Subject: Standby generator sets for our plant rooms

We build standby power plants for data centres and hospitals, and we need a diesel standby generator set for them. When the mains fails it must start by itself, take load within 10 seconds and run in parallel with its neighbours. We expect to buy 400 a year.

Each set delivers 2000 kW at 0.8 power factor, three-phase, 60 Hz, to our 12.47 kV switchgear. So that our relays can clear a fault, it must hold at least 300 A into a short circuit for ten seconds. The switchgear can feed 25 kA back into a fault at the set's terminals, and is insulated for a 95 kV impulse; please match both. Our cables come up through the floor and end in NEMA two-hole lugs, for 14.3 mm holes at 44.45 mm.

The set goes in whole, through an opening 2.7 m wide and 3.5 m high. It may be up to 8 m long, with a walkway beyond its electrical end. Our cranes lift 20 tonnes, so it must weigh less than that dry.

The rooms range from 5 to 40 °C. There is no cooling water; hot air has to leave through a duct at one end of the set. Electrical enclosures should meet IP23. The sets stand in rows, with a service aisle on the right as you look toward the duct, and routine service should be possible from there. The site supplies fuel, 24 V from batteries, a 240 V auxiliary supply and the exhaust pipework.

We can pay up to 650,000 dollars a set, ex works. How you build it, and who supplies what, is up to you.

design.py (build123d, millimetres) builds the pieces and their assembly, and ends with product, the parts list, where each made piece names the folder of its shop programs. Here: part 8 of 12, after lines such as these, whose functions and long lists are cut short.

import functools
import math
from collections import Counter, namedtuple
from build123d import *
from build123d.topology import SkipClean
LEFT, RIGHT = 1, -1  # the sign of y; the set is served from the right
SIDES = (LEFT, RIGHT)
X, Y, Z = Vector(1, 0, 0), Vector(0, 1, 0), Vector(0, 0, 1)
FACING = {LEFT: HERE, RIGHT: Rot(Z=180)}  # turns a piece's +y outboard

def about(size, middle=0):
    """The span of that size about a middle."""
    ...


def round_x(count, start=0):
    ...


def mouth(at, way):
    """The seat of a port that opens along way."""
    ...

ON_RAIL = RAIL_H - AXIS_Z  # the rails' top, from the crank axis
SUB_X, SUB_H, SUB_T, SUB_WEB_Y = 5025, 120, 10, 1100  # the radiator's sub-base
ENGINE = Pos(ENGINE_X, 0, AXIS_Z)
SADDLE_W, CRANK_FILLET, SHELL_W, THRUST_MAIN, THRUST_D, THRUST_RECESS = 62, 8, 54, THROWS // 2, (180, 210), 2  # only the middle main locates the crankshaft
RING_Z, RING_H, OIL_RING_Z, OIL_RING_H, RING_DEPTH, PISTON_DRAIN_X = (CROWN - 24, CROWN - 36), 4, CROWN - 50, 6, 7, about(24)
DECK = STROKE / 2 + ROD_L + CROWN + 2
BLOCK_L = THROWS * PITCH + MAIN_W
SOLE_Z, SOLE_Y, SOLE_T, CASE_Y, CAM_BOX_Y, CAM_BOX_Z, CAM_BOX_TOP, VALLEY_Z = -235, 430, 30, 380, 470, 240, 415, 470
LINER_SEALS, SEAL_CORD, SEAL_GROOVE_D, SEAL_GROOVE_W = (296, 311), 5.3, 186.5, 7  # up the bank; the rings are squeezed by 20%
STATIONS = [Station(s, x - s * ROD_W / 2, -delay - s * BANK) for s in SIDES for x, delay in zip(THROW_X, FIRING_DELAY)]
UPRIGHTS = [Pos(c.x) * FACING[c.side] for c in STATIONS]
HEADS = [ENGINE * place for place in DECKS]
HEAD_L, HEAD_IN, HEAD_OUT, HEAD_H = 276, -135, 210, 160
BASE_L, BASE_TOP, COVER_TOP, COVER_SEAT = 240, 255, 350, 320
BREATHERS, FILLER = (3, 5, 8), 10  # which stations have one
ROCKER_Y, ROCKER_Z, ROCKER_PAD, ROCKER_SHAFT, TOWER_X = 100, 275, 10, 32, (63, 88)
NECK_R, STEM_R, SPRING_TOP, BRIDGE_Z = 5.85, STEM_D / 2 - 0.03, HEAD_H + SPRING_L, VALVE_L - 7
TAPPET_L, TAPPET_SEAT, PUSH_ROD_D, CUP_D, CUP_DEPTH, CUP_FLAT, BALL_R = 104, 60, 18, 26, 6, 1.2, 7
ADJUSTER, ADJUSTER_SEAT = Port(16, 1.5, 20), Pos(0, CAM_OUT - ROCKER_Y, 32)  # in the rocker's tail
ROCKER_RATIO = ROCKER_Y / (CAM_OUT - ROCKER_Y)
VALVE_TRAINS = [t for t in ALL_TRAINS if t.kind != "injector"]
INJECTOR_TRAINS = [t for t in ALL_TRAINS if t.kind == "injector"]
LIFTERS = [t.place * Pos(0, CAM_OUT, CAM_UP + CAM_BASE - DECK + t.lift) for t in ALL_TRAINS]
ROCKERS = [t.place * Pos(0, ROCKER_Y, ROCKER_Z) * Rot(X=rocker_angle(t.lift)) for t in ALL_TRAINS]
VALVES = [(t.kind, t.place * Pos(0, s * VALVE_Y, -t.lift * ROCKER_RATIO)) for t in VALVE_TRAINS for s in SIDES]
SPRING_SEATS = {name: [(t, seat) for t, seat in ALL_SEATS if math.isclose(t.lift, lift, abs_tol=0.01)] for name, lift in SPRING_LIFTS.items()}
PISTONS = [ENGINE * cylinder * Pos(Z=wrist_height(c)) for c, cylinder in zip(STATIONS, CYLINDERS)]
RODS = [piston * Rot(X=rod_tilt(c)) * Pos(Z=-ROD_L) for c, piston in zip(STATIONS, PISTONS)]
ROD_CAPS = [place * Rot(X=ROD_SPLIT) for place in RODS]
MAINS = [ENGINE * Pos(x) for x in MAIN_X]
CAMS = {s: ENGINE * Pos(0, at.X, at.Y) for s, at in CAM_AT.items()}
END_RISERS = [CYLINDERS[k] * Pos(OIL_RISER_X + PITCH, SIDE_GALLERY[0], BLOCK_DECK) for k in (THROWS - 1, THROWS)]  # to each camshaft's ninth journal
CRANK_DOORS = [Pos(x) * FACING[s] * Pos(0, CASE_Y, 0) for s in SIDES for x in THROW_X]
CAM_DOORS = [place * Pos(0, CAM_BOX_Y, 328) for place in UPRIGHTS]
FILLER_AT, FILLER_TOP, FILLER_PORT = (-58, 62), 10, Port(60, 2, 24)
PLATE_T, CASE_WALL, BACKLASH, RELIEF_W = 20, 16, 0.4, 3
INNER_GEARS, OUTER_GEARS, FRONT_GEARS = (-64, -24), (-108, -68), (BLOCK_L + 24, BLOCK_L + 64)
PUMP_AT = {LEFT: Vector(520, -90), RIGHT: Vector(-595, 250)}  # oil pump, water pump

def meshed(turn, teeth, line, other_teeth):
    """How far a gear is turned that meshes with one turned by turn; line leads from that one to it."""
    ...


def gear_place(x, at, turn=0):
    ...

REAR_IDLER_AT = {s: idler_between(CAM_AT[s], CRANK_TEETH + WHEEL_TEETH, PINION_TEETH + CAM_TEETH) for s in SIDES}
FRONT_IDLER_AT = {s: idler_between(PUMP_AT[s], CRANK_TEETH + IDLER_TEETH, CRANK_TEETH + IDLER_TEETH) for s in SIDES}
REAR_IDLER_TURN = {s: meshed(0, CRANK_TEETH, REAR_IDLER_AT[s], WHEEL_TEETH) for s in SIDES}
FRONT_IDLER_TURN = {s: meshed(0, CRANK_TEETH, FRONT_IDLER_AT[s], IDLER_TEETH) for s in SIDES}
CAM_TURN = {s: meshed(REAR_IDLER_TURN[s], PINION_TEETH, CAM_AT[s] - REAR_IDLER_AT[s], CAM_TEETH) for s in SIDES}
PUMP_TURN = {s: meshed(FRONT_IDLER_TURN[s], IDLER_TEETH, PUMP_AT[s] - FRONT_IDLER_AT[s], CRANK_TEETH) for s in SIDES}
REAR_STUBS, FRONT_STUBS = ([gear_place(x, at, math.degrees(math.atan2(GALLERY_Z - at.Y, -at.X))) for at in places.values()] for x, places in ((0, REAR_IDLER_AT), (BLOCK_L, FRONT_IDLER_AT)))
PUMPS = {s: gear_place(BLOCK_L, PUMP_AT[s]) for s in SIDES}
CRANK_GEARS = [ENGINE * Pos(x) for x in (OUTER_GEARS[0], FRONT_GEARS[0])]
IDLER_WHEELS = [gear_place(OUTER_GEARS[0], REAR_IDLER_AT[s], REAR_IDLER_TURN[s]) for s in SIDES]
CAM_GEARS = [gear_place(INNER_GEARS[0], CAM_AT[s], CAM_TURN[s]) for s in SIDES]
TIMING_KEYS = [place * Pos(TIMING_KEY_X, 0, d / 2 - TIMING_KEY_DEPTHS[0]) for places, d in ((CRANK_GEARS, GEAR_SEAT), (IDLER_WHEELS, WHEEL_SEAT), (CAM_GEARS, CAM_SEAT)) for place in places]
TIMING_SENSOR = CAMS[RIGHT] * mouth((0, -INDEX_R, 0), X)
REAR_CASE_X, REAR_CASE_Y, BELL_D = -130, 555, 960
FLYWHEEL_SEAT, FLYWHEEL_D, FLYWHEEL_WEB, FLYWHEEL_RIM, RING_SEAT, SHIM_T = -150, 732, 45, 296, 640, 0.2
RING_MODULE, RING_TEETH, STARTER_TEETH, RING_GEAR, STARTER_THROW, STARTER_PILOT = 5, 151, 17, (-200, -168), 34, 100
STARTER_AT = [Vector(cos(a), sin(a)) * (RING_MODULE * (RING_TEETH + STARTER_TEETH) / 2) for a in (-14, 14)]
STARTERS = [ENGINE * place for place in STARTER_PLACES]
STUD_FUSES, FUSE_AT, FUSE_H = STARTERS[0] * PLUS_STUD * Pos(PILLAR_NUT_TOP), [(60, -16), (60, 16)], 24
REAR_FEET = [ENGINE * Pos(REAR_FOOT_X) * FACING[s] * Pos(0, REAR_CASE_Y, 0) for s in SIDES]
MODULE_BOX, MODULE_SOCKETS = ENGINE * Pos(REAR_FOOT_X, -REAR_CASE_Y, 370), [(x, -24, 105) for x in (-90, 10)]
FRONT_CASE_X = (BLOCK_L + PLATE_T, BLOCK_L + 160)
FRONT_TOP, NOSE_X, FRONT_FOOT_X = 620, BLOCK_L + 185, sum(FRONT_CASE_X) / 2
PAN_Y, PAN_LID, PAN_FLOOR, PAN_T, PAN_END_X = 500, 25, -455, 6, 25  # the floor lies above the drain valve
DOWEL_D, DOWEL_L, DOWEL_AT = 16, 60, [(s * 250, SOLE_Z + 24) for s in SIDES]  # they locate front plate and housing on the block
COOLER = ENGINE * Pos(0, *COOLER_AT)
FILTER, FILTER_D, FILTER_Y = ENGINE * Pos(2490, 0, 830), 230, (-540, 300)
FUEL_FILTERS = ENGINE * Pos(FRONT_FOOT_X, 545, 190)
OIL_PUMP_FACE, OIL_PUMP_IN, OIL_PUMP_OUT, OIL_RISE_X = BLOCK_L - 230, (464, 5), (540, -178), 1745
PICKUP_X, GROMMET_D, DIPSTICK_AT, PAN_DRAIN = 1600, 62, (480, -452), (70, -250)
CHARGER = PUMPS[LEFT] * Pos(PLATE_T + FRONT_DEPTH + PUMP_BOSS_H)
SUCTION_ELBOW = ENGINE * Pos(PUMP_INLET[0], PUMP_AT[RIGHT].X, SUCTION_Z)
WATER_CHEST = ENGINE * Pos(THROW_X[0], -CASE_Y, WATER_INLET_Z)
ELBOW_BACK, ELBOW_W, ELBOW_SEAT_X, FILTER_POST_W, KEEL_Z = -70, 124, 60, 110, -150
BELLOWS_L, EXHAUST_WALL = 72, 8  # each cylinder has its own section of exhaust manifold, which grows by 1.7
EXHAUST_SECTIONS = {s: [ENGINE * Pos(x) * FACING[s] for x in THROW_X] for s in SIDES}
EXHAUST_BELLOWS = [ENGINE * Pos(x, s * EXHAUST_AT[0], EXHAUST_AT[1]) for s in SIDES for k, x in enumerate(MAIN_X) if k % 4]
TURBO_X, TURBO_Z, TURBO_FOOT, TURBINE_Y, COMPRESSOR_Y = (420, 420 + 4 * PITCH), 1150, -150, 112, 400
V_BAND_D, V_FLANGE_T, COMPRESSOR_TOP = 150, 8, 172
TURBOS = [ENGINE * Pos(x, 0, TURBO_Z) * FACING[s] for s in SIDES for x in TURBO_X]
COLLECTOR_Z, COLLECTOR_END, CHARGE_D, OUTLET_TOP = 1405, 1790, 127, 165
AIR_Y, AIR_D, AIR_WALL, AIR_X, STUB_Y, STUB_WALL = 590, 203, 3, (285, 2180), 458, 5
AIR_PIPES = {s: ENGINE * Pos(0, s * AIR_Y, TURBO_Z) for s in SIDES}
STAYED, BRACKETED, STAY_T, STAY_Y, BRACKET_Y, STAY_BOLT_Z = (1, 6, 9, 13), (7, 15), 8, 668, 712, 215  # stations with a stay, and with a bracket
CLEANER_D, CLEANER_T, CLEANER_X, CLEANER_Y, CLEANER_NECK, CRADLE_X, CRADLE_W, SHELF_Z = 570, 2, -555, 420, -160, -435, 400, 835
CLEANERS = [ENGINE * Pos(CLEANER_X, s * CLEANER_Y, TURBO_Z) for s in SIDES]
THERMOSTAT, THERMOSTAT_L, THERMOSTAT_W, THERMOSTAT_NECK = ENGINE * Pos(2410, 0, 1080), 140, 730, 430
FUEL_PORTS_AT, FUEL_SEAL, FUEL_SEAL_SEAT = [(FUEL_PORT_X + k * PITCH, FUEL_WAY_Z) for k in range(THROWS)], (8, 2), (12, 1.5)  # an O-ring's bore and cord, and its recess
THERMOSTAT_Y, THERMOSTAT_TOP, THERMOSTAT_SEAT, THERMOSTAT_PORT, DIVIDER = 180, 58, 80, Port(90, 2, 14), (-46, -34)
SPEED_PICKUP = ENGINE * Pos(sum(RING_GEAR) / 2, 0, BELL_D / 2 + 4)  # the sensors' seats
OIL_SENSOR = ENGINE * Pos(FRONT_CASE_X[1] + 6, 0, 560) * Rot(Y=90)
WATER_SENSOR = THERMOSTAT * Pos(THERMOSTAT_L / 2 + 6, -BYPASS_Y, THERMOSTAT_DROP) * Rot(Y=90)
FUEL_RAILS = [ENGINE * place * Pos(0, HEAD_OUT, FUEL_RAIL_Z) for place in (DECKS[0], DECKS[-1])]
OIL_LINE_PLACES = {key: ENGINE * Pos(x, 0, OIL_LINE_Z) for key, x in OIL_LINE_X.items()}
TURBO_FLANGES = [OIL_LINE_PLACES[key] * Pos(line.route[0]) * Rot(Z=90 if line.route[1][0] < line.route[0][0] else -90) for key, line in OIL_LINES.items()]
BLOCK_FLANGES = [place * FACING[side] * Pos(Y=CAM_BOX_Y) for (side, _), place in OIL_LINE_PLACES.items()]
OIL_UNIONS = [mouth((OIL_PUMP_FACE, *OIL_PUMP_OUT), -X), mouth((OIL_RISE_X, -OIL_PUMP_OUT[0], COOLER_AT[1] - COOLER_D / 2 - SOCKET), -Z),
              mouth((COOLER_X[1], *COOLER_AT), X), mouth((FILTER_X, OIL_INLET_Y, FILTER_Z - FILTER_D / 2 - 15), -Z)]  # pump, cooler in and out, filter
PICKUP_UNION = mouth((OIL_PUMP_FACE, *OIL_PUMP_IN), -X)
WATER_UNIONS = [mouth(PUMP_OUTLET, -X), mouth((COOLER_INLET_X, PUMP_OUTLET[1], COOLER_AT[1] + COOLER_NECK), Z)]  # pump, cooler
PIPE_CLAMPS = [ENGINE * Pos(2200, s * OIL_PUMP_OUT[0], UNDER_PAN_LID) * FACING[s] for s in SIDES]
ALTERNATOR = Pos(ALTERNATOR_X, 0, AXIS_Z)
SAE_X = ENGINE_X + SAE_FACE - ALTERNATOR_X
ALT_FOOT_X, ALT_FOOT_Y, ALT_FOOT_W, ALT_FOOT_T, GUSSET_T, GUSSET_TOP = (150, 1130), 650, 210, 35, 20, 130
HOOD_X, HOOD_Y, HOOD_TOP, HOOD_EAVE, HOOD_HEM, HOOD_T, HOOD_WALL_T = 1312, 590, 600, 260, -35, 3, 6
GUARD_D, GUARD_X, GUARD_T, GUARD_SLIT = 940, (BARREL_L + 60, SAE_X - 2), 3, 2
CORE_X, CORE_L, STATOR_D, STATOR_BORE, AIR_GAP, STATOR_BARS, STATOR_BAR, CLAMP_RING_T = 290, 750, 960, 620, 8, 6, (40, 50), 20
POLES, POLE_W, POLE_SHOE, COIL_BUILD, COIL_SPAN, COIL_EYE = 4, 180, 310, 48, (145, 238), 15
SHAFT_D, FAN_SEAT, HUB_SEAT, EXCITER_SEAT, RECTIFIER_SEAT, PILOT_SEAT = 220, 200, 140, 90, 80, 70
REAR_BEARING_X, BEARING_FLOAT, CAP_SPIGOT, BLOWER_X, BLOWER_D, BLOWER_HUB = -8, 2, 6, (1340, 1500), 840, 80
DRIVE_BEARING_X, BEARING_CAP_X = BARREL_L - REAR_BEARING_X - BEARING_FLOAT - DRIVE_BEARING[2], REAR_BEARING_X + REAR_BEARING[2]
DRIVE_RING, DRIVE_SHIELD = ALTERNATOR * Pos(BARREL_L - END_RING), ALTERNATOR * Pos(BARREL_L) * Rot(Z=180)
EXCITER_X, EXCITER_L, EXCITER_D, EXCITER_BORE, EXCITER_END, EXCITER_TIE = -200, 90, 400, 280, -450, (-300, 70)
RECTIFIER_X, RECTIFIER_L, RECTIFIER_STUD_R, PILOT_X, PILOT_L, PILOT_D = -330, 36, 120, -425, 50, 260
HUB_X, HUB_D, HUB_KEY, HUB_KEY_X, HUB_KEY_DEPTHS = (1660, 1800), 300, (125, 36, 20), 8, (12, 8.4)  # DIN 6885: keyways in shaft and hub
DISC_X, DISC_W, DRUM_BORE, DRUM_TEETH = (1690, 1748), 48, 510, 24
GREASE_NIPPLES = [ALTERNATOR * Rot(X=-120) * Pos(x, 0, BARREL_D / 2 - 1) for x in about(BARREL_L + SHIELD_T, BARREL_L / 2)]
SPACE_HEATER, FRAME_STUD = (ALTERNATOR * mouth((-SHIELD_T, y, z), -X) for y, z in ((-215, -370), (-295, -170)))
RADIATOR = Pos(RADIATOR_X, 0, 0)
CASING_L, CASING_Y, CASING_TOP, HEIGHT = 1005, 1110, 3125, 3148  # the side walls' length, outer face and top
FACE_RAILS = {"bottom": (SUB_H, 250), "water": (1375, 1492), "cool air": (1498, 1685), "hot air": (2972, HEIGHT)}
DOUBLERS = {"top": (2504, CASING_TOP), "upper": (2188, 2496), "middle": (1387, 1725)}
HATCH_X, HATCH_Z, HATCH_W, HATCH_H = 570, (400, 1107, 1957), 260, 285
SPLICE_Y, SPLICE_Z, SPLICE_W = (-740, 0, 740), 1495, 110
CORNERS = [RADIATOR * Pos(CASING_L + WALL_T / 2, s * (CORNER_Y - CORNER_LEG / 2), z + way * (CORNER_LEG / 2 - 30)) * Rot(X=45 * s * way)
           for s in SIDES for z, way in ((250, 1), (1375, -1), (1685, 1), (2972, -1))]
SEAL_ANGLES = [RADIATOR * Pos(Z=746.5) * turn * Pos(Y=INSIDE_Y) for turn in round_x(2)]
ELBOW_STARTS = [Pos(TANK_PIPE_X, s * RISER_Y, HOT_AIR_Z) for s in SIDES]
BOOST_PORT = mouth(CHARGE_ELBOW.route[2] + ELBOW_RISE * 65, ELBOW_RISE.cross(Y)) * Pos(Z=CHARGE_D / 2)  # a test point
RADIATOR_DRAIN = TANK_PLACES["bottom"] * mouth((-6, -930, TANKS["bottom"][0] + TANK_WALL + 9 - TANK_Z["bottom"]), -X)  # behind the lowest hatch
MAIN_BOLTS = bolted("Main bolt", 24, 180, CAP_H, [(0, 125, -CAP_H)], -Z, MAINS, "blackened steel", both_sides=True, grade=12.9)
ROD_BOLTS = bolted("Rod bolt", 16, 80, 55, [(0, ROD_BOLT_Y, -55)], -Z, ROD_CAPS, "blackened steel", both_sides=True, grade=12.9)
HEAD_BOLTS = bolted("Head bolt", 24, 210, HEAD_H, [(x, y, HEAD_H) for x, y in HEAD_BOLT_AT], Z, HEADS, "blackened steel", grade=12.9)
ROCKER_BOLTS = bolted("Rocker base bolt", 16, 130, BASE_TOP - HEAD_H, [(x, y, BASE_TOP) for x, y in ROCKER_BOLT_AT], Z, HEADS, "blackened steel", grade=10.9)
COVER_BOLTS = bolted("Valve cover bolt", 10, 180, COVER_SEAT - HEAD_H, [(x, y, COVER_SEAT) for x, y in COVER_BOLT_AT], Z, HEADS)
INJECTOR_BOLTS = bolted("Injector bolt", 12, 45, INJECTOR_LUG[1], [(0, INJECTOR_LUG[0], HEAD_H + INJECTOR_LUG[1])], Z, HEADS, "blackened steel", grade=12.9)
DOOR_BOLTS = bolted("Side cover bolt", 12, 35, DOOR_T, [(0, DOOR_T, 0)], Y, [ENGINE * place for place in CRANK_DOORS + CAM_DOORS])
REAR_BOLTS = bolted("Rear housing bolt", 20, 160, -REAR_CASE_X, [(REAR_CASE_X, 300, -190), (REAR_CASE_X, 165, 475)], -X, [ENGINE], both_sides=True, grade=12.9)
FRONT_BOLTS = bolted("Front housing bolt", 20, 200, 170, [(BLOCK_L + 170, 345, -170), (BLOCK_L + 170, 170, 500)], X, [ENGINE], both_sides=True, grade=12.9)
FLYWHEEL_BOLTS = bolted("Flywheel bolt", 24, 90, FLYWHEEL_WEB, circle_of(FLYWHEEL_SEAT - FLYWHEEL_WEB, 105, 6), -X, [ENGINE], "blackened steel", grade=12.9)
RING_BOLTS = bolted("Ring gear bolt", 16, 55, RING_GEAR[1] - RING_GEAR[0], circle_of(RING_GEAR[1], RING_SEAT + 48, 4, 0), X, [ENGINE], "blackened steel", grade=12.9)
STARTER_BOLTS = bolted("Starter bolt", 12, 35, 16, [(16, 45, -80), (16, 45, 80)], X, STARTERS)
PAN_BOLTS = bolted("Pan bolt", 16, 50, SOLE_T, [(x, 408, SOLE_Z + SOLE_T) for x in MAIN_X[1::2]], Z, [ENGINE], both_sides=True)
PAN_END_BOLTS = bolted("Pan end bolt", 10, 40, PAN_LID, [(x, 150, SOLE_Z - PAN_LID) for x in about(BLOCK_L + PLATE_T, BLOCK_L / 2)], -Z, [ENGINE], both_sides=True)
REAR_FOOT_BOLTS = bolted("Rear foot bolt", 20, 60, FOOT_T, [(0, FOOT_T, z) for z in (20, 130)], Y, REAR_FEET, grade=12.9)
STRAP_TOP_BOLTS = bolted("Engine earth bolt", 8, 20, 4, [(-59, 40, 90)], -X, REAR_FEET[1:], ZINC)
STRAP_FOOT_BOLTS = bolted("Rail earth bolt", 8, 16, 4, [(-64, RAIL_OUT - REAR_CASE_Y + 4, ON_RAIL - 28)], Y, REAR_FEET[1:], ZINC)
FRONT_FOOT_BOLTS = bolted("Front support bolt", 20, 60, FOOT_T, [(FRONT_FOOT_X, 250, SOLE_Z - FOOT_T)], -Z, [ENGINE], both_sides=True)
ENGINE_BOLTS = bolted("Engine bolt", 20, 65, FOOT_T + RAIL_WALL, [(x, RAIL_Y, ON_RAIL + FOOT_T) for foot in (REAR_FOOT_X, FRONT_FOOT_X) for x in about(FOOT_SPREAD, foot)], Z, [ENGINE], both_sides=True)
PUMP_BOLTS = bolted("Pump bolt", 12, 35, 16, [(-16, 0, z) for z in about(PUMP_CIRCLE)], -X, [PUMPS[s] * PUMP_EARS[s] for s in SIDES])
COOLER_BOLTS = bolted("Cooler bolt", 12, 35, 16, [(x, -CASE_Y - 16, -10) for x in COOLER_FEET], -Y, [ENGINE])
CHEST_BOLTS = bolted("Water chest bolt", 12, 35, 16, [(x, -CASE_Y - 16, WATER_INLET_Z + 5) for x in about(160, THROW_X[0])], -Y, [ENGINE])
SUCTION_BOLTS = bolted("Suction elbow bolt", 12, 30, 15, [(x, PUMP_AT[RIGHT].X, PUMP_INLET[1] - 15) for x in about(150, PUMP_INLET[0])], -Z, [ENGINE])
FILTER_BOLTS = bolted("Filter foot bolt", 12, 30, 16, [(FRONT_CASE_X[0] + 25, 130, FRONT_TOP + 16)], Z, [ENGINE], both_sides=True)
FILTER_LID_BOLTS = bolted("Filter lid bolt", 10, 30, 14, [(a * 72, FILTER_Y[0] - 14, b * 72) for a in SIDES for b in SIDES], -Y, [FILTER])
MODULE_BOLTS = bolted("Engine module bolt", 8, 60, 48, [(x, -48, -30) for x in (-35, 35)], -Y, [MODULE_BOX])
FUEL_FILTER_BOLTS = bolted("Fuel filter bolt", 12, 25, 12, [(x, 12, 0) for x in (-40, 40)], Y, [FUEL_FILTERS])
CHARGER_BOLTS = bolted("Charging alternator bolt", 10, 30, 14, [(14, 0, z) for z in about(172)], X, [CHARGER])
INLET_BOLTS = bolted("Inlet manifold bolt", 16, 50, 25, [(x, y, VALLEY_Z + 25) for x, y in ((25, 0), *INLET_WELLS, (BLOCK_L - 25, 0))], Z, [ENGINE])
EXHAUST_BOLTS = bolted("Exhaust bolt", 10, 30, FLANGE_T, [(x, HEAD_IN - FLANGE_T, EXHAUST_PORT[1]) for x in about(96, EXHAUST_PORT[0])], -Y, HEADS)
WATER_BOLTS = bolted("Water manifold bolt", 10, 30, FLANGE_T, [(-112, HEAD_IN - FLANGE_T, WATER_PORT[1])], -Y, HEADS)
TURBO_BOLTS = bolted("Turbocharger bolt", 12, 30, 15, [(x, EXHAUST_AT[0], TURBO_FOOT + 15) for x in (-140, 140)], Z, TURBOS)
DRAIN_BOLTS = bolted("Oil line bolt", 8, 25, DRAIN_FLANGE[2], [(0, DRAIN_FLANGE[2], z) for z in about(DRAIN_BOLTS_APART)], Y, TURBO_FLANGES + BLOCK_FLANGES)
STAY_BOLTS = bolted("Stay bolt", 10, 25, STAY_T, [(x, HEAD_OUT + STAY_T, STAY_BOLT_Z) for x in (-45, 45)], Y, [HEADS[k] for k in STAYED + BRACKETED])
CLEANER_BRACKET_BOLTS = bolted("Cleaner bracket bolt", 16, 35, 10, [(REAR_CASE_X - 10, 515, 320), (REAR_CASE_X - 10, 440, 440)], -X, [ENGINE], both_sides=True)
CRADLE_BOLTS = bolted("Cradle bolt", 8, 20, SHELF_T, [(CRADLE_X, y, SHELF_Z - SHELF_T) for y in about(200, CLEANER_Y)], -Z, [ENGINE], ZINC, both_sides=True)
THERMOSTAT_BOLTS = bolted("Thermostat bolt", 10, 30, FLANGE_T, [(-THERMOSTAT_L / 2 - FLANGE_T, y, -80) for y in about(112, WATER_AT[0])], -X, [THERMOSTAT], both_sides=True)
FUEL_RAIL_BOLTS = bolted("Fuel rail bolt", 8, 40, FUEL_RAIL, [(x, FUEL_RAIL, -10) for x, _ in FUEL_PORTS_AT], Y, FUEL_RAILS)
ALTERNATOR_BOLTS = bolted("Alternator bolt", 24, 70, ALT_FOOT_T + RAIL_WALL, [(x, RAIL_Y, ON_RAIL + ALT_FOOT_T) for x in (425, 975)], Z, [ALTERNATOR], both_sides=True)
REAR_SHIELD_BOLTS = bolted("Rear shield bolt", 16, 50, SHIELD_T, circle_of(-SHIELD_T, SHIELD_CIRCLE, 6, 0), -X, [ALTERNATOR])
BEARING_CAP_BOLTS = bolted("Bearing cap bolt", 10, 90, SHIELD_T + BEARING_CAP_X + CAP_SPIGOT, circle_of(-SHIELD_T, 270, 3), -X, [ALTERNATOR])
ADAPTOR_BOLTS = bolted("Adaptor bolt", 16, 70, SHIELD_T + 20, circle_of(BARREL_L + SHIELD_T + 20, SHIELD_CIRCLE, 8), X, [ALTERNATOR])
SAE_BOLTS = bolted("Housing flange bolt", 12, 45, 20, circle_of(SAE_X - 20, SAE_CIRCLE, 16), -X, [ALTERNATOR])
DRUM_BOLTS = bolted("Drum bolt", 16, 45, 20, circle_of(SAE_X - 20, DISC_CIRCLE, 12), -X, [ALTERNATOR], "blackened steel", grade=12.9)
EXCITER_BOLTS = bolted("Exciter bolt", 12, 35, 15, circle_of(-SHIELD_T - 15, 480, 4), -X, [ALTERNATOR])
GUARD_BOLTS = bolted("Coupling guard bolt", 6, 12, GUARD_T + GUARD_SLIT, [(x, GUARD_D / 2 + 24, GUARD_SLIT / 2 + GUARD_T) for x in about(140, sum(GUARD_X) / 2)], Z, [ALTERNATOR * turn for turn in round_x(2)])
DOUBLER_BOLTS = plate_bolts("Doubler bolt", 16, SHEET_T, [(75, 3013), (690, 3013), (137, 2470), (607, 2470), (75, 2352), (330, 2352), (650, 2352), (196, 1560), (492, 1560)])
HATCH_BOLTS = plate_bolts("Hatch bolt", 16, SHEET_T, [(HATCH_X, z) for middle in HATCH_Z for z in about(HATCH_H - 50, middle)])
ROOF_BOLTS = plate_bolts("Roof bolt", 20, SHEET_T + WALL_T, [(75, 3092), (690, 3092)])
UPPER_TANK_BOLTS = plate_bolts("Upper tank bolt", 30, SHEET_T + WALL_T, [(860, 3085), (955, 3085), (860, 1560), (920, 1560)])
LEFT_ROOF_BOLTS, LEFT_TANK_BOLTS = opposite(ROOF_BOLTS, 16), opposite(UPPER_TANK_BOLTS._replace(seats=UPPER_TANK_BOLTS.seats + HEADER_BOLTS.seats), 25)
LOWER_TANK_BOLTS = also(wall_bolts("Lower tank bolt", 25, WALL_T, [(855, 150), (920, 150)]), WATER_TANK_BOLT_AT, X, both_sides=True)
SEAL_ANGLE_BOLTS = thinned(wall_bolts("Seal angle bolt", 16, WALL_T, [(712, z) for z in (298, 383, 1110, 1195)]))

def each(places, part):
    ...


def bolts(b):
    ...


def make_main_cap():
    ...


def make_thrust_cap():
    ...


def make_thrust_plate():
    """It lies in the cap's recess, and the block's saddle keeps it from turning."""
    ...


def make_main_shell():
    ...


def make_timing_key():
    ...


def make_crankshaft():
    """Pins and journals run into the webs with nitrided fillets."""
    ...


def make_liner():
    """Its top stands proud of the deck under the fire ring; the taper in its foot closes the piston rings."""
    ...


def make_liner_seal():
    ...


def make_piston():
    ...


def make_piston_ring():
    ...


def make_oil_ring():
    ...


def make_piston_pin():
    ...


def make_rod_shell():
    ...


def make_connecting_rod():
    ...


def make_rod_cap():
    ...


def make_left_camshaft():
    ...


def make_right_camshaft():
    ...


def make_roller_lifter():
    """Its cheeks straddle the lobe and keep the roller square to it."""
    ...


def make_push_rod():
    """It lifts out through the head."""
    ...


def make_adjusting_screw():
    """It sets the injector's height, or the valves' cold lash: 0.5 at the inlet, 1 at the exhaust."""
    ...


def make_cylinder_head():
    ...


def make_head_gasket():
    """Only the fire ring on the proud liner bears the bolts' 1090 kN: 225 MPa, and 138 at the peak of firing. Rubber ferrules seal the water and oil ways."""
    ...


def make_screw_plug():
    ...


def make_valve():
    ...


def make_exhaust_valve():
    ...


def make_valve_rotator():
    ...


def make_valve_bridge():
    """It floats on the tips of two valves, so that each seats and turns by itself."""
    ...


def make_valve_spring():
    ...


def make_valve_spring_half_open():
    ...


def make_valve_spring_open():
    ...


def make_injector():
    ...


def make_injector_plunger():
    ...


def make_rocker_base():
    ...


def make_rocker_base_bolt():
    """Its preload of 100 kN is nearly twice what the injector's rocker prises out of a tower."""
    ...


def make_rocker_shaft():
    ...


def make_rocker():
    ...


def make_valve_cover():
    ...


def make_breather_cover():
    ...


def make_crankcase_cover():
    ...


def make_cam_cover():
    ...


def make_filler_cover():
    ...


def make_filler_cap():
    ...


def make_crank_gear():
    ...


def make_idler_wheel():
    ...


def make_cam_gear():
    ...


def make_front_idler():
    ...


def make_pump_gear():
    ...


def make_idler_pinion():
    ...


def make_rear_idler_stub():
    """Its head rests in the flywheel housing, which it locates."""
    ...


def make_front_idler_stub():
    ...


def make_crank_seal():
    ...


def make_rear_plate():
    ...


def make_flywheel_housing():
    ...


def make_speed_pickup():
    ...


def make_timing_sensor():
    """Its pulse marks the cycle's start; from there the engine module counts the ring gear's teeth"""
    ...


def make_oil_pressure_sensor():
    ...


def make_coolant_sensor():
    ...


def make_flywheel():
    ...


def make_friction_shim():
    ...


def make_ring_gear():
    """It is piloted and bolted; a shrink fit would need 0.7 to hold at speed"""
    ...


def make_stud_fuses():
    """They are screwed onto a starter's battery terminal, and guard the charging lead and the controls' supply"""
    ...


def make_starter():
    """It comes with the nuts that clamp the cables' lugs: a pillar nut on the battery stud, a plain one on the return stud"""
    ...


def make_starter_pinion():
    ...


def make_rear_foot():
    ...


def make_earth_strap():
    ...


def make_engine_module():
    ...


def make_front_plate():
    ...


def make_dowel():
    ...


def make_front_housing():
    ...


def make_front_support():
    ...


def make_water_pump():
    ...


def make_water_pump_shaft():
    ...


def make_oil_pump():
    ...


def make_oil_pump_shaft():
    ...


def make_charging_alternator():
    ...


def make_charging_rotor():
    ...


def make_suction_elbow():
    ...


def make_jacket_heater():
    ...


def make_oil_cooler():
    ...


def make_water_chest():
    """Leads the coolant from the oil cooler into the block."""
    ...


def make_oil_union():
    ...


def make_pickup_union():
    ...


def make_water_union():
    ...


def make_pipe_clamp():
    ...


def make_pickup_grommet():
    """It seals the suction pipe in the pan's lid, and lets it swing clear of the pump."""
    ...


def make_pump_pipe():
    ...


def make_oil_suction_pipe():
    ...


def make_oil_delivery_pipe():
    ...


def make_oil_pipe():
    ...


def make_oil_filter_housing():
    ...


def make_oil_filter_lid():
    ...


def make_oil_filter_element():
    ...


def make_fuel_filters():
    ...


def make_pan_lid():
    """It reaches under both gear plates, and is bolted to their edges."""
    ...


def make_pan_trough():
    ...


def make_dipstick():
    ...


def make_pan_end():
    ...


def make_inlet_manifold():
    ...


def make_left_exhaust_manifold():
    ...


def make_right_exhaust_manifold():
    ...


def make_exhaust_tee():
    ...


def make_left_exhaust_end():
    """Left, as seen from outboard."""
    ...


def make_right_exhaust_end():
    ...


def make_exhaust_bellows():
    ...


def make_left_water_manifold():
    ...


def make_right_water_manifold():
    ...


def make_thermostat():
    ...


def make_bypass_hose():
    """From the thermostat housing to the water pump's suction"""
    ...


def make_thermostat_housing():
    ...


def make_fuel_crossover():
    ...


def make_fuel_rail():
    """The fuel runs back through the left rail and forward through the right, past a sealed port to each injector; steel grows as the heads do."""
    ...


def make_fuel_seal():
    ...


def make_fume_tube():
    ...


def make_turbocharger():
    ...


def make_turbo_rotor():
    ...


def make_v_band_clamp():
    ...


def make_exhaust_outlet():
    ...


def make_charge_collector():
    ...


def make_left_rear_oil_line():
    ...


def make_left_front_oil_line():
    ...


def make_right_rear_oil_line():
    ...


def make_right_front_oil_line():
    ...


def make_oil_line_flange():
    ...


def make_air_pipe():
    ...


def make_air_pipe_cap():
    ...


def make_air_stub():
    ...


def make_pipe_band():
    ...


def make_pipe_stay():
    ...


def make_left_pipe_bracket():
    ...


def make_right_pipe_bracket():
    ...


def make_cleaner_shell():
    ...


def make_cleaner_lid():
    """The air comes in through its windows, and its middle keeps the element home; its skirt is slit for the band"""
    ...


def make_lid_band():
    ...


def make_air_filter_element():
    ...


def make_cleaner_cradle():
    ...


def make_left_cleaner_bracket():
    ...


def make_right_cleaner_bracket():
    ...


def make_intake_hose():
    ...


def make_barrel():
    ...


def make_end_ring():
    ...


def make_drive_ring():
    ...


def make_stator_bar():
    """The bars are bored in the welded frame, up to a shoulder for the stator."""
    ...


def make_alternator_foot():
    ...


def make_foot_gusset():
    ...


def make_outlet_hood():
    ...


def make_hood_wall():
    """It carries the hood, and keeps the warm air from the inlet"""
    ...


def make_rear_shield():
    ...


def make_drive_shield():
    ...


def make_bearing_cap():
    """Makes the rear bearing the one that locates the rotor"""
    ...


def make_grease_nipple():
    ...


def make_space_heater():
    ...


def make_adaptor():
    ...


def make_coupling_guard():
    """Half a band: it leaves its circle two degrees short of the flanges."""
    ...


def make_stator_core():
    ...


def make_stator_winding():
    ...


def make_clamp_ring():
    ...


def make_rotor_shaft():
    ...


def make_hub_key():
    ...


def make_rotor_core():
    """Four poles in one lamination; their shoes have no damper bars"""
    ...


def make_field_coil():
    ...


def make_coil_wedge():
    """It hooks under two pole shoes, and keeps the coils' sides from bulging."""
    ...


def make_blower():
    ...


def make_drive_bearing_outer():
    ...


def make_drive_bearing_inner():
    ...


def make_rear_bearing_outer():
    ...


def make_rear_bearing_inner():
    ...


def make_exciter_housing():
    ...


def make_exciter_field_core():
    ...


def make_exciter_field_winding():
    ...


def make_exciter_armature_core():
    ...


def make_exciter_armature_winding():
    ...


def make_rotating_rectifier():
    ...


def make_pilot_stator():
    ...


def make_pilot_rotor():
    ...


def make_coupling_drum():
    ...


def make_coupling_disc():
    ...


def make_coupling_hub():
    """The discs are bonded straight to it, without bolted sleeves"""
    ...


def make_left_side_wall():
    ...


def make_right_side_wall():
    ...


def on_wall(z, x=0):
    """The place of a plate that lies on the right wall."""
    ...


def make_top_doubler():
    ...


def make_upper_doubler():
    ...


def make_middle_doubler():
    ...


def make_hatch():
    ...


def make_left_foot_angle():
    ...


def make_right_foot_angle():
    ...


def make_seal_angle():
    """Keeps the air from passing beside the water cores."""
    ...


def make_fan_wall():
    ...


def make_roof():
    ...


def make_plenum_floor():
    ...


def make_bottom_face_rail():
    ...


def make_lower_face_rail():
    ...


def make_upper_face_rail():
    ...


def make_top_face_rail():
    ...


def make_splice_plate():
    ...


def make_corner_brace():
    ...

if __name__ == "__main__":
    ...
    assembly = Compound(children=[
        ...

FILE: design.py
        *[place * make_main_cap() for k, place in enumerate(MAINS) if k != THRUST_MAIN],  # Main cap
        MAINS[THRUST_MAIN] * make_thrust_cap(),  # Thrust cap-1
        *[MAINS[THRUST_MAIN] * turn * make_thrust_plate() for turn in FACING.values()],  # Thrust plate
        *[place * turn * make_main_shell() for turn in round_x(2) for place in MAINS],  # Main shell
        *bolts(MAIN_BOLTS),  # Main bolt
        ENGINE * make_crankshaft(),  # Crankshaft-1
        *each(HEADS, make_liner()),  # Liner
        *[place * Pos(Z=z - DECK) * make_liner_seal() for place in HEADS for z in LINER_SEALS],  # Liner seal
        *each(PISTONS, make_piston()),  # Piston
        *[place * Pos(Z=z) * make_piston_ring() for place in PISTONS for z in RING_Z],  # Piston ring
        *[place * Pos(Z=OIL_RING_Z) * make_oil_ring() for place in PISTONS],  # Oil ring
        *each(PISTONS, make_piston_pin()),  # Piston pin
        *each(RODS, make_connecting_rod()),  # Connecting rod
        *each(ROD_CAPS, make_rod_cap()),  # Rod cap
        *[place * turn * make_rod_shell() for place in ROD_CAPS for turn in round_x(2)],  # Rod shell
        *bolts(ROD_BOLTS),  # Rod bolt
        CAMS[LEFT] * Rot(X=CAM_TURN[LEFT]) * make_left_camshaft(),  # Left camshaft-1
        CAMS[RIGHT] * Rot(X=CAM_TURN[RIGHT]) * make_right_camshaft(),  # Right camshaft-1
        *each(LIFTERS, make_roller_lifter()),  # Roller lifter
        *[place * Pos(Z=TAPPET_SEAT) * make_push_rod() for place in LIFTERS],  # Push rod
        *each([ENGINE * seat for seat in END_RISERS] + [start * BOOST_PORT for start in ELBOW_STARTS] + [RADIATOR_DRAIN], make_screw_plug()),  # Screw plug
        *each(HEADS, make_head_gasket()),  # Head gasket
        *each(HEADS, make_cylinder_head()),  # Cylinder head
        *bolts(HEAD_BOLTS),  # Head bolt
        *[place * make_valve() for kind, place in VALVES if kind == "inlet"],  # Valve
        *[place * make_exhaust_valve() for kind, place in VALVES if kind == "exhaust"],  # Exhaust valve
        *[place * Pos(Z=SPRING_TOP) * make_valve_rotator() for _, place in VALVES],  # Valve rotator
        *[t.place * Pos(Z=BRIDGE_Z - t.lift * ROCKER_RATIO) * make_valve_bridge() for t in VALVE_TRAINS],  # Valve bridge
        *[seat * make_valve_spring() for _, seat in SPRING_SEATS["Valve spring"]],  # Valve spring
        *[seat * make_valve_spring_half_open() for _, seat in SPRING_SEATS["Valve spring half open"]],  # Valve spring half open
        *[seat * make_valve_spring_open() for _, seat in SPRING_SEATS["Valve spring open"]],  # Valve spring open
        *each(HEADS, make_injector()),  # Injector
        *[t.place * Pos(Z=-t.lift * ROCKER_RATIO) * make_injector_plunger() for t in INJECTOR_TRAINS],  # Injector plunger
        *bolts(INJECTOR_BOLTS),  # Injector bolt
        *[place * Pos(Z=HEAD_H) * make_rocker_base() for place in HEADS],  # Rocker base
        *each(ROCKER_BOLTS.seats, make_rocker_base_bolt()),  # Rocker base bolt
        *[place * Pos(0, ROCKER_Y, ROCKER_Z) * make_rocker_shaft() for place in HEADS],  # Rocker shaft
        *each(ROCKERS, make_rocker()),  # Rocker
        *[place * ADJUSTER_SEAT * make_adjusting_screw() for place in ROCKERS],  # Adjusting screw
        *[place * Pos(Z=BASE_TOP) * make_valve_cover() for k, place in enumerate(HEADS) if k not in BREATHERS],  # Valve cover
        *[HEADS[k] * Pos(Z=BASE_TOP) * make_breather_cover() for k in BREATHERS],  # Breather cover
        *bolts(COVER_BOLTS),  # Valve cover bolt
        *[ENGINE * place * make_crankcase_cover() for place in CRANK_DOORS],  # Crankcase cover
        *[ENGINE * place * make_cam_cover() for k, place in enumerate(CAM_DOORS) if k != FILLER],  # Cam cover
        ENGINE * CAM_DOORS[FILLER] * make_filler_cover(),  # Filler cover-1
        ENGINE * CAM_DOORS[FILLER] * Pos(*FILLER_AT, FILLER_TOP) * make_filler_cap(),  # Filler cap-1
        *bolts(DOOR_BOLTS),  # Side cover bolt
        *each(TIMING_KEYS, make_timing_key()),  # Timing key
        *each(CRANK_GEARS, make_crank_gear()),  # Crank gear
        *each(IDLER_WHEELS, make_idler_wheel()),  # Idler wheel
        *[gear_place(INNER_GEARS[0], REAR_IDLER_AT[s], REAR_IDLER_TURN[s]) * make_idler_pinion() for s in SIDES],  # Idler pinion
        *each(CAM_GEARS, make_cam_gear()),  # Cam gear
        *[place * Rot(Z=180) * make_rear_idler_stub() for place in REAR_STUBS],  # Rear idler stub
        *[gear_place(FRONT_GEARS[0], FRONT_IDLER_AT[s], FRONT_IDLER_TURN[s]) * make_front_idler() for s in SIDES],  # Front idler
        *each(FRONT_STUBS, make_front_idler_stub()),  # Front idler stub
        *[gear_place(FRONT_GEARS[0], PUMP_AT[s], PUMP_TURN[s]) * make_pump_gear() for s in SIDES],  # Pump gear
        *[ENGINE * Pos(x) * turn * make_crank_seal() for x, turn in zip((REAR_CASE_X, FRONT_CASE_X[1]), FACING.values())],  # Crank seal
        ENGINE * make_rear_plate(),  # Rear plate-1
        ENGINE * make_flywheel_housing(),  # Flywheel housing-1
        *bolts(REAR_BOLTS),  # Rear housing bolt
        SPEED_PICKUP * make_speed_pickup(),  # Speed pickup-1
        TIMING_SENSOR * make_timing_sensor(),  # Timing sensor-1
        ENGINE * make_flywheel(),  # Flywheel-1
        ENGINE * Pos(FLYWHEEL_SEAT) * make_friction_shim(),  # Friction shim-1
        ENGINE * Pos(RING_GEAR[0]) * make_ring_gear(),  # Ring gear-1
        *bolts(RING_BOLTS),  # Ring gear bolt
        *bolts(FLYWHEEL_BOLTS),  # Flywheel bolt
        *each(STARTERS, make_starter()),  # Starter
        *[gear_place(0, at, meshed(0, RING_TEETH, at, STARTER_TEETH)) * make_starter_pinion() for at in STARTER_AT],  # Starter pinion
        *bolts(STARTER_BOLTS),  # Starter bolt
        STUD_FUSES * make_stud_fuses(),  # Stud fuses-1
        *each(REAR_FEET, make_rear_foot()),  # Rear foot
        *bolts(REAR_FOOT_BOLTS),  # Rear foot bolt
        REAR_FEET[1] * make_earth_strap(),  # Earth strap-1
        *bolts(STRAP_TOP_BOLTS),  # Engine earth bolt
        *bolts(STRAP_FOOT_BOLTS),  # Rail earth bolt
        MODULE_BOX * make_engine_module(),  # Engine module-1
        *bolts(MODULE_BOLTS),  # Engine module bolt
        ENGINE * Pos(BLOCK_L) * make_front_plate(),  # Front plate-1
        *[ENGINE * Pos(BLOCK_L + PLATE_T / 2, *at) * make_dowel() for at in DOWEL_AT],  # Dowel
        ENGINE * Pos(FRONT_CASE_X[0]) * make_front_housing(),  # Front housing-1
        *bolts(FRONT_BOLTS),  # Front housing bolt
        ENGINE * Pos(FRONT_FOOT_X) * make_front_support(),  # Front support-1
        *bolts(FRONT_FOOT_BOLTS),  # Front support bolt
        *bolts(ENGINE_BOLTS),  # Engine bolt
        PUMPS[RIGHT] * make_water_pump(),  # Water pump-1
        PUMPS[RIGHT] * make_water_pump_shaft(),  # Water pump shaft-1
        PUMPS[LEFT] * make_oil_pump(),  # Oil pump-1
        PUMPS[LEFT] * make_oil_pump_shaft(),  # Oil pump shaft-1
        *bolts(PUMP_BOLTS),  # Pump bolt
        CHARGER * make_charging_alternator(),  # Charging alternator-1
        CHARGER * make_charging_rotor(),  # Charging rotor-1
        *bolts(CHARGER_BOLTS),  # Charging alternator bolt
        OIL_SENSOR * make_oil_pressure_sensor(),  # Oil pressure sensor-1
        SUCTION_ELBOW * make_suction_elbow(),  # Suction elbow-1
        SUCTION_ELBOW * mouth(X * ELBOW_BACK, -X) * make_jacket_heater(),  # Jacket heater-1
        *bolts(SUCTION_BOLTS),  # Suction elbow bolt
        COOLER * make_oil_cooler(),  # Oil cooler-1
        *bolts(COOLER_BOLTS),  # Cooler bolt
        WATER_CHEST * make_water_chest(),  # Water chest-1
        *bolts(CHEST_BOLTS),  # Water chest bolt
        ENGINE * make_pump_pipe(),  # Pump pipe-1
        ENGINE * make_oil_suction_pipe(),  # Oil suction pipe-1
        ENGINE * make_oil_delivery_pipe(),  # Oil delivery pipe-1
        ENGINE * make_oil_pipe(),  # Oil pipe-1
        *[ENGINE * seat * make_oil_union() for seat in OIL_UNIONS],  # Oil union
        ENGINE * PICKUP_UNION * make_pickup_union(),  # Pickup union-1
        *[ENGINE * seat * make_water_union() for seat in WATER_UNIONS],  # Water union
        *each(PIPE_CLAMPS, make_pipe_clamp()),  # Pipe clamp
        ENGINE * Pos(PICKUP_X, OIL_PUMP_IN[0], SOLE_Z) * make_pickup_grommet(),  # Pickup grommet-1
        FILTER * make_oil_filter_housing(),  # Oil filter housing-1
        FILTER * Pos(Y=FILTER_Y[0]) * make_oil_filter_element(),  # Oil filter element-1
        FILTER * Pos(Y=FILTER_Y[0]) * make_oil_filter_lid(),  # Oil filter lid-1
        *bolts(FILTER_BOLTS),  # Filter foot bolt
        *bolts(FILTER_LID_BOLTS),  # Filter lid bolt
        FUEL_FILTERS * make_fuel_filters(),  # Fuel filters-1
        *bolts(FUEL_FILTER_BOLTS),  # Fuel filter bolt
        ENGINE * Pos(Z=SOLE_Z) * make_pan_lid(),  # Pan lid-1
        ENGINE * Pos(Z=PAN_FLOOR) * make_pan_trough(),  # Pan trough-1
        *[ENGINE * Pos(x, 0, PAN_FLOOR) * make_pan_end() for x in (PAN_END_X, BLOCK_L - PAN_END_X)],  # Pan end
        ENGINE * Pos(*DIPSTICK_AT, SOLE_Z) * make_dipstick(),  # Dipstick-1
        *bolts(PAN_BOLTS),  # Pan bolt
        *bolts(PAN_END_BOLTS),  # Pan end bolt
        ENGINE * make_inlet_manifold(),  # Inlet manifold-1
        *bolts(INLET_BOLTS),  # Inlet manifold bolt
        *each(EXHAUST_SECTIONS[LEFT][1::4], make_left_exhaust_manifold()),  # Left exhaust manifold
        *each(EXHAUST_SECTIONS[RIGHT][1::4], make_right_exhaust_manifold()),  # Right exhaust manifold
        *each(EXHAUST_SECTIONS[LEFT][2::4] + EXHAUST_SECTIONS[RIGHT][2::4], make_exhaust_tee()),  # Exhaust tee
        *each(EXHAUST_SECTIONS[LEFT][3::4] + EXHAUST_SECTIONS[RIGHT][::4], make_left_exhaust_end()),  # Left exhaust end
        *each(EXHAUST_SECTIONS[LEFT][::4] + EXHAUST_SECTIONS[RIGHT][3::4], make_right_exhaust_end()),  # Right exhaust end
        *each(EXHAUST_BELLOWS, make_exhaust_bellows()),  # Exhaust bellows
        *bolts(EXHAUST_BOLTS),  # Exhaust bolt
        ENGINE * make_left_water_manifold(),  # Left water manifold-1
        ENGINE * make_right_water_manifold(),  # Right water manifold-1
        *bolts(WATER_BOLTS),  # Water manifold bolt
        THERMOSTAT * make_thermostat_housing(),  # Thermostat housing-1
        *bolts(THERMOSTAT_BOLTS),  # Thermostat bolt
        *[THERMOSTAT * Pos(0, s * THERMOSTAT_Y, THERMOSTAT_TOP) * make_thermostat() for s in SIDES],  # Thermostat
        WATER_SENSOR * make_coolant_sensor(),  # Coolant sensor-1
        ENGINE * make_bypass_hose(),  # Bypass hose-1
        ENGINE * make_fuel_crossover(),  # Fuel crossover-1
        *each(FUEL_RAILS, make_fuel_rail()),  # Fuel rail
        *[rail * mouth((x, FUEL_SEAL_SEAT[1] / 2, z), Y) * make_fuel_seal() for rail in FUEL_RAILS for x, z in FUEL_PORTS_AT],  # Fuel seal
        *bolts(FUEL_RAIL_BOLTS),  # Fuel rail bolt
        *[ENGINE * UPRIGHTS[k] * make_fume_tube() for k in BREATHERS],  # Fume tube
        *each(TURBOS, make_turbocharger()),  # Turbocharger
        *each(TURBOS, make_turbo_rotor()),  # Turbo rotor
        *[place * seat * make_v_band_clamp() for seat in (mouth(Y * TURBINE_Y, Y), Pos(0, COMPRESSOR_Y, COMPRESSOR_TOP)) for place in TURBOS],  # V-band clamp
        *[place * mouth(X * x, X) * make_v_band_clamp() for place in EXHAUST_BELLOWS for x in about(BELLOWS_L)],  # V-band clamp
        *bolts(TURBO_BOLTS),  # Turbocharger bolt
        *[ENGINE * Pos(x, 0, TURBO_Z) * make_exhaust_outlet() for x in TURBO_X],  # Exhaust outlet
        *[ENGINE * Pos(TURBO_X[0], s * COMPRESSOR_Y, COLLECTOR_Z) * make_charge_collector() for s in SIDES],  # Charge collector
        OIL_LINE_PLACES[LEFT, TURBO_X[0]] * make_left_rear_oil_line(),  # Left rear oil line-1
        OIL_LINE_PLACES[LEFT, TURBO_X[1]] * make_left_front_oil_line(),  # Left front oil line-1

        OIL_LINE_PLACES[RIGHT, TURBO_X[0]] * make_right_rear_oil_line(),  # Right rear oil line-1
        OIL_LINE_PLACES[RIGHT, TURBO_X[1]] * make_right_front_oil_line(),  # Right front oil line-1
        *each(TURBO_FLANGES + BLOCK_FLANGES, make_oil_line_flange()),  # Oil line flange
        *bolts(DRAIN_BOLTS),  # Oil line bolt
        *[AIR_PIPES[s] * turn * make_air_pipe() for s, turn in zip(SIDES, round_x(2))],  # Air pipe
        *[AIR_PIPES[s] * Pos(AIR_X[1]) * make_air_pipe_cap() for s in SIDES],  # Air pipe cap
        *[AIR_PIPES[s] * Pos(x) * FACING[s] * make_air_stub() for s in SIDES for x in TURBO_X],  # Air stub
        *[ENGINE * UPRIGHTS[k] * Pos(0, AIR_Y, TURBO_Z) * make_pipe_band() for k in STAYED],  # Pipe band
        *[ENGINE * UPRIGHTS[k] * make_pipe_stay() for k in STAYED],  # Pipe stay
        ENGINE * Pos(STATIONS[BRACKETED[0]].x) * make_left_pipe_bracket(),  # Left pipe bracket-1
        ENGINE * Pos(STATIONS[BRACKETED[1]].x) * make_right_pipe_bracket(),  # Right pipe bracket-1
        *bolts(STAY_BOLTS),  # Stay bolt
        *each(CLEANERS, make_cleaner_shell()),  # Cleaner shell
        *each(CLEANERS, make_cleaner_lid()),  # Cleaner lid
        *[place * turn * make_lid_band() for place, turn in zip(CLEANERS, round_x(2))],  # Lid band
        *each(CLEANERS, make_air_filter_element()),  # Air filter element
        *[ENGINE * Pos(CRADLE_X, s * CLEANER_Y, SHELF_Z) * make_cleaner_cradle() for s in SIDES],  # Cleaner cradle
        ENGINE * Pos(REAR_CASE_X) * make_left_cleaner_bracket(),  # Left cleaner bracket-1
        ENGINE * Pos(REAR_CASE_X) * make_right_cleaner_bracket(),  # Right cleaner bracket-1
        *bolts(CLEANER_BRACKET_BOLTS),  # Cleaner bracket bolt
        *bolts(CRADLE_BOLTS),  # Cradle bolt
        *[AIR_PIPES[s] * turn * make_intake_hose() for s, turn in zip(SIDES, round_x(2))],  # Intake hose
        ALTERNATOR * make_barrel(),  # Barrel-1
        ALTERNATOR * make_end_ring(),  # End ring-1
        DRIVE_RING * make_drive_ring(),  # Drive ring-1
        *[ALTERNATOR * turn * make_stator_bar() for turn in round_x(STATOR_BARS)],  # Stator bar
        *[ALTERNATOR * Pos(Z=ON_RAIL + ALT_FOOT_T / 2) * turn * make_alternator_foot() for turn in round_x(2)],  # Alternator foot
        *[ALTERNATOR * Pos(x) * FACING[s] * make_foot_gusset() for s in SIDES for x in (ALT_FOOT_X[0] + GUSSET_T / 2, ALT_FOOT_X[1] - GUSSET_T / 2)],  # Foot gusset
        ALTERNATOR * Pos(HOOD_X) * make_hood_wall(),  # Hood wall-1
        ALTERNATOR * Pos(HOOD_X) * make_outlet_hood(),  # Outlet hood-1
        *bolts(ALTERNATOR_BOLTS),  # Alternator bolt
        ALTERNATOR * make_rear_shield(),  # Rear shield-1
        *bolts(REAR_SHIELD_BOLTS),  # Rear shield bolt
        ALTERNATOR * Pos(BEARING_CAP_X) * make_bearing_cap(),  # Bearing cap-1
        *bolts(BEARING_CAP_BOLTS),  # Bearing cap bolt
        DRIVE_SHIELD * make_drive_shield(),  # Drive shield-1
        *each(GREASE_NIPPLES, make_grease_nipple()),  # Grease nipple
        SPACE_HEATER * make_space_heater(),  # Space heater-1
        ALTERNATOR * Pos(SAE_X) * make_adaptor(),  # Adaptor-1
        *bolts(ADAPTOR_BOLTS),  # Adaptor bolt
        *bolts(SAE_BOLTS),  # Housing flange bolt
        *[ALTERNATOR * Pos(GUARD_X[0]) * turn * make_coupling_guard() for turn in round_x(2)],  # Coupling guard
        *bolts(GUARD_BOLTS),  # Coupling guard bolt
        ALTERNATOR * Pos(CORE_X) * make_stator_core(),  # Stator core-1
        ALTERNATOR * Pos(CORE_X) * make_stator_winding(),  # Stator winding-1
        *[ALTERNATOR * Pos(CORE_X + x) * make_clamp_ring() for x in (-CLAMP_RING_T, CORE_L)],  # Clamp ring
        ALTERNATOR * make_rotor_shaft(),  # Rotor shaft-1
        ALTERNATOR * Pos(CORE_X) * make_rotor_core(),  # Rotor core-1
        *[ALTERNATOR * Pos(CORE_X) * turn * make_field_coil() for turn in round_x(POLES)],  # Field coil
        *[ALTERNATOR * Pos(CORE_X + CORE_L / 2) * turn * make_coil_wedge() for turn in round_x(POLES)],  # Coil wedge
        ALTERNATOR * Pos(BLOWER_X[1]) * make_blower(),  # Blower-1
        ALTERNATOR * Pos(DRIVE_BEARING_X) * Rot(Y=90) * make_drive_bearing_outer(),  # Drive bearing outer-1
        ALTERNATOR * Pos(DRIVE_BEARING_X) * Rot(Y=90) * make_drive_bearing_inner(),  # Drive bearing inner-1
        ALTERNATOR * Pos(REAR_BEARING_X) * Rot(Y=90) * make_rear_bearing_outer(),  # Rear bearing outer-1
        ALTERNATOR * Pos(REAR_BEARING_X) * Rot(Y=90) * make_rear_bearing_inner(),  # Rear bearing inner-1
        ALTERNATOR * make_exciter_housing(),  # Exciter housing-1
        *bolts(EXCITER_BOLTS),  # Exciter bolt
        ALTERNATOR * Pos(EXCITER_X) * make_exciter_field_core(),  # Exciter field core-1
        ALTERNATOR * Pos(EXCITER_X) * make_exciter_field_winding(),  # Exciter field winding-1
        ALTERNATOR * Pos(EXCITER_X) * make_exciter_armature_core(),  # Exciter armature core-1
        ALTERNATOR * Pos(EXCITER_X) * make_exciter_armature_winding(),  # Exciter armature winding-1
        ALTERNATOR * Pos(RECTIFIER_X) * make_rotating_rectifier(),  # Rotating rectifier-1
        ALTERNATOR * Pos(PILOT_X) * make_pilot_stator(),  # Pilot stator-1
        ALTERNATOR * Pos(PILOT_X) * make_pilot_rotor(),  # Pilot rotor-1
        ALTERNATOR * Pos(HUB_X[0]) * make_coupling_hub(),  # Coupling hub-1
        ALTERNATOR * Pos(HUB_X[0], 0, HUB_SEAT / 2 - HUB_KEY_DEPTHS[0]) * make_hub_key(),  # Hub key-1
        *[ALTERNATOR * Pos(x) * make_coupling_disc() for x in DISC_X],  # Coupling disc
        ALTERNATOR * Pos(SAE_X) * make_coupling_drum(),  # Coupling drum-1
        *bolts(DRUM_BOLTS),  # Drum bolt
        RADIATOR * make_left_side_wall(),  # Left side wall-1
        RADIATOR * make_right_side_wall(),  # Right side wall-1
        on_wall(DOUBLERS["top"][0]) * make_top_doubler(),  # Top doubler-1
        on_wall(DOUBLERS["upper"][0]) * make_upper_doubler(),  # Upper doubler-1
        on_wall(DOUBLERS["middle"][0]) * make_middle_doubler(),  # Middle doubler-1
        *[on_wall(z, HATCH_X) * make_hatch() for z in HATCH_Z],  # Hatch
        RADIATOR * Pos(0, CASING_Y, SUB_H) * make_left_foot_angle(),  # Left foot angle-1
        RADIATOR * Pos(0, -CASING_Y, SUB_H) * make_right_foot_angle(),  # Right foot angle-1
        *each(SEAL_ANGLES, make_seal_angle()),  # Seal angle
        RADIATOR * make_fan_wall(),  # Fan wall-1
        RADIATOR * Pos(Z=CASING_TOP) * make_roof(),  # Roof-1
        RADIATOR * Pos(Z=SUB_H) * make_plenum_floor(),  # Plenum floor-1
        RADIATOR * Pos(CASING_L, 0, FACE_RAILS["bottom"][0]) * make_bottom_face_rail(),  # Bottom face rail-1
        RADIATOR * Pos(CASING_L, 0, FACE_RAILS["water"][0]) * make_lower_face_rail(),  # Lower face rail-1
        RADIATOR * Pos(CASING_L, 0, FACE_RAILS["cool air"][0]) * make_upper_face_rail(),  # Upper face rail-1
        RADIATOR * Pos(CASING_L, 0, FACE_RAILS["hot air"][0]) * make_top_face_rail(),  # Top face rail-1
        *[RADIATOR * Pos(CASING_L, y, SPLICE_Z) * make_splice_plate() for y in SPLICE_Y],  # Splice plate
        *each(CORNERS, make_corner_brace()),  # Corner brace
        *bolts(DOUBLER_BOLTS),  # Doubler bolt
        *bolts(HATCH_BOLTS),  # Hatch bolt
        *bolts(ROOF_BOLTS),  # Roof bolt
        *bolts(LEFT_ROOF_BOLTS),  # Left roof bolt
        *bolts(UPPER_TANK_BOLTS),  # Upper tank bolt
        *bolts(LEFT_TANK_BOLTS),  # Left upper tank bolt
        *bolts(LOWER_TANK_BOLTS),  # Lower tank bolt
        *bolts(SEAL_ANGLE_BOLTS),  # Seal angle bolt
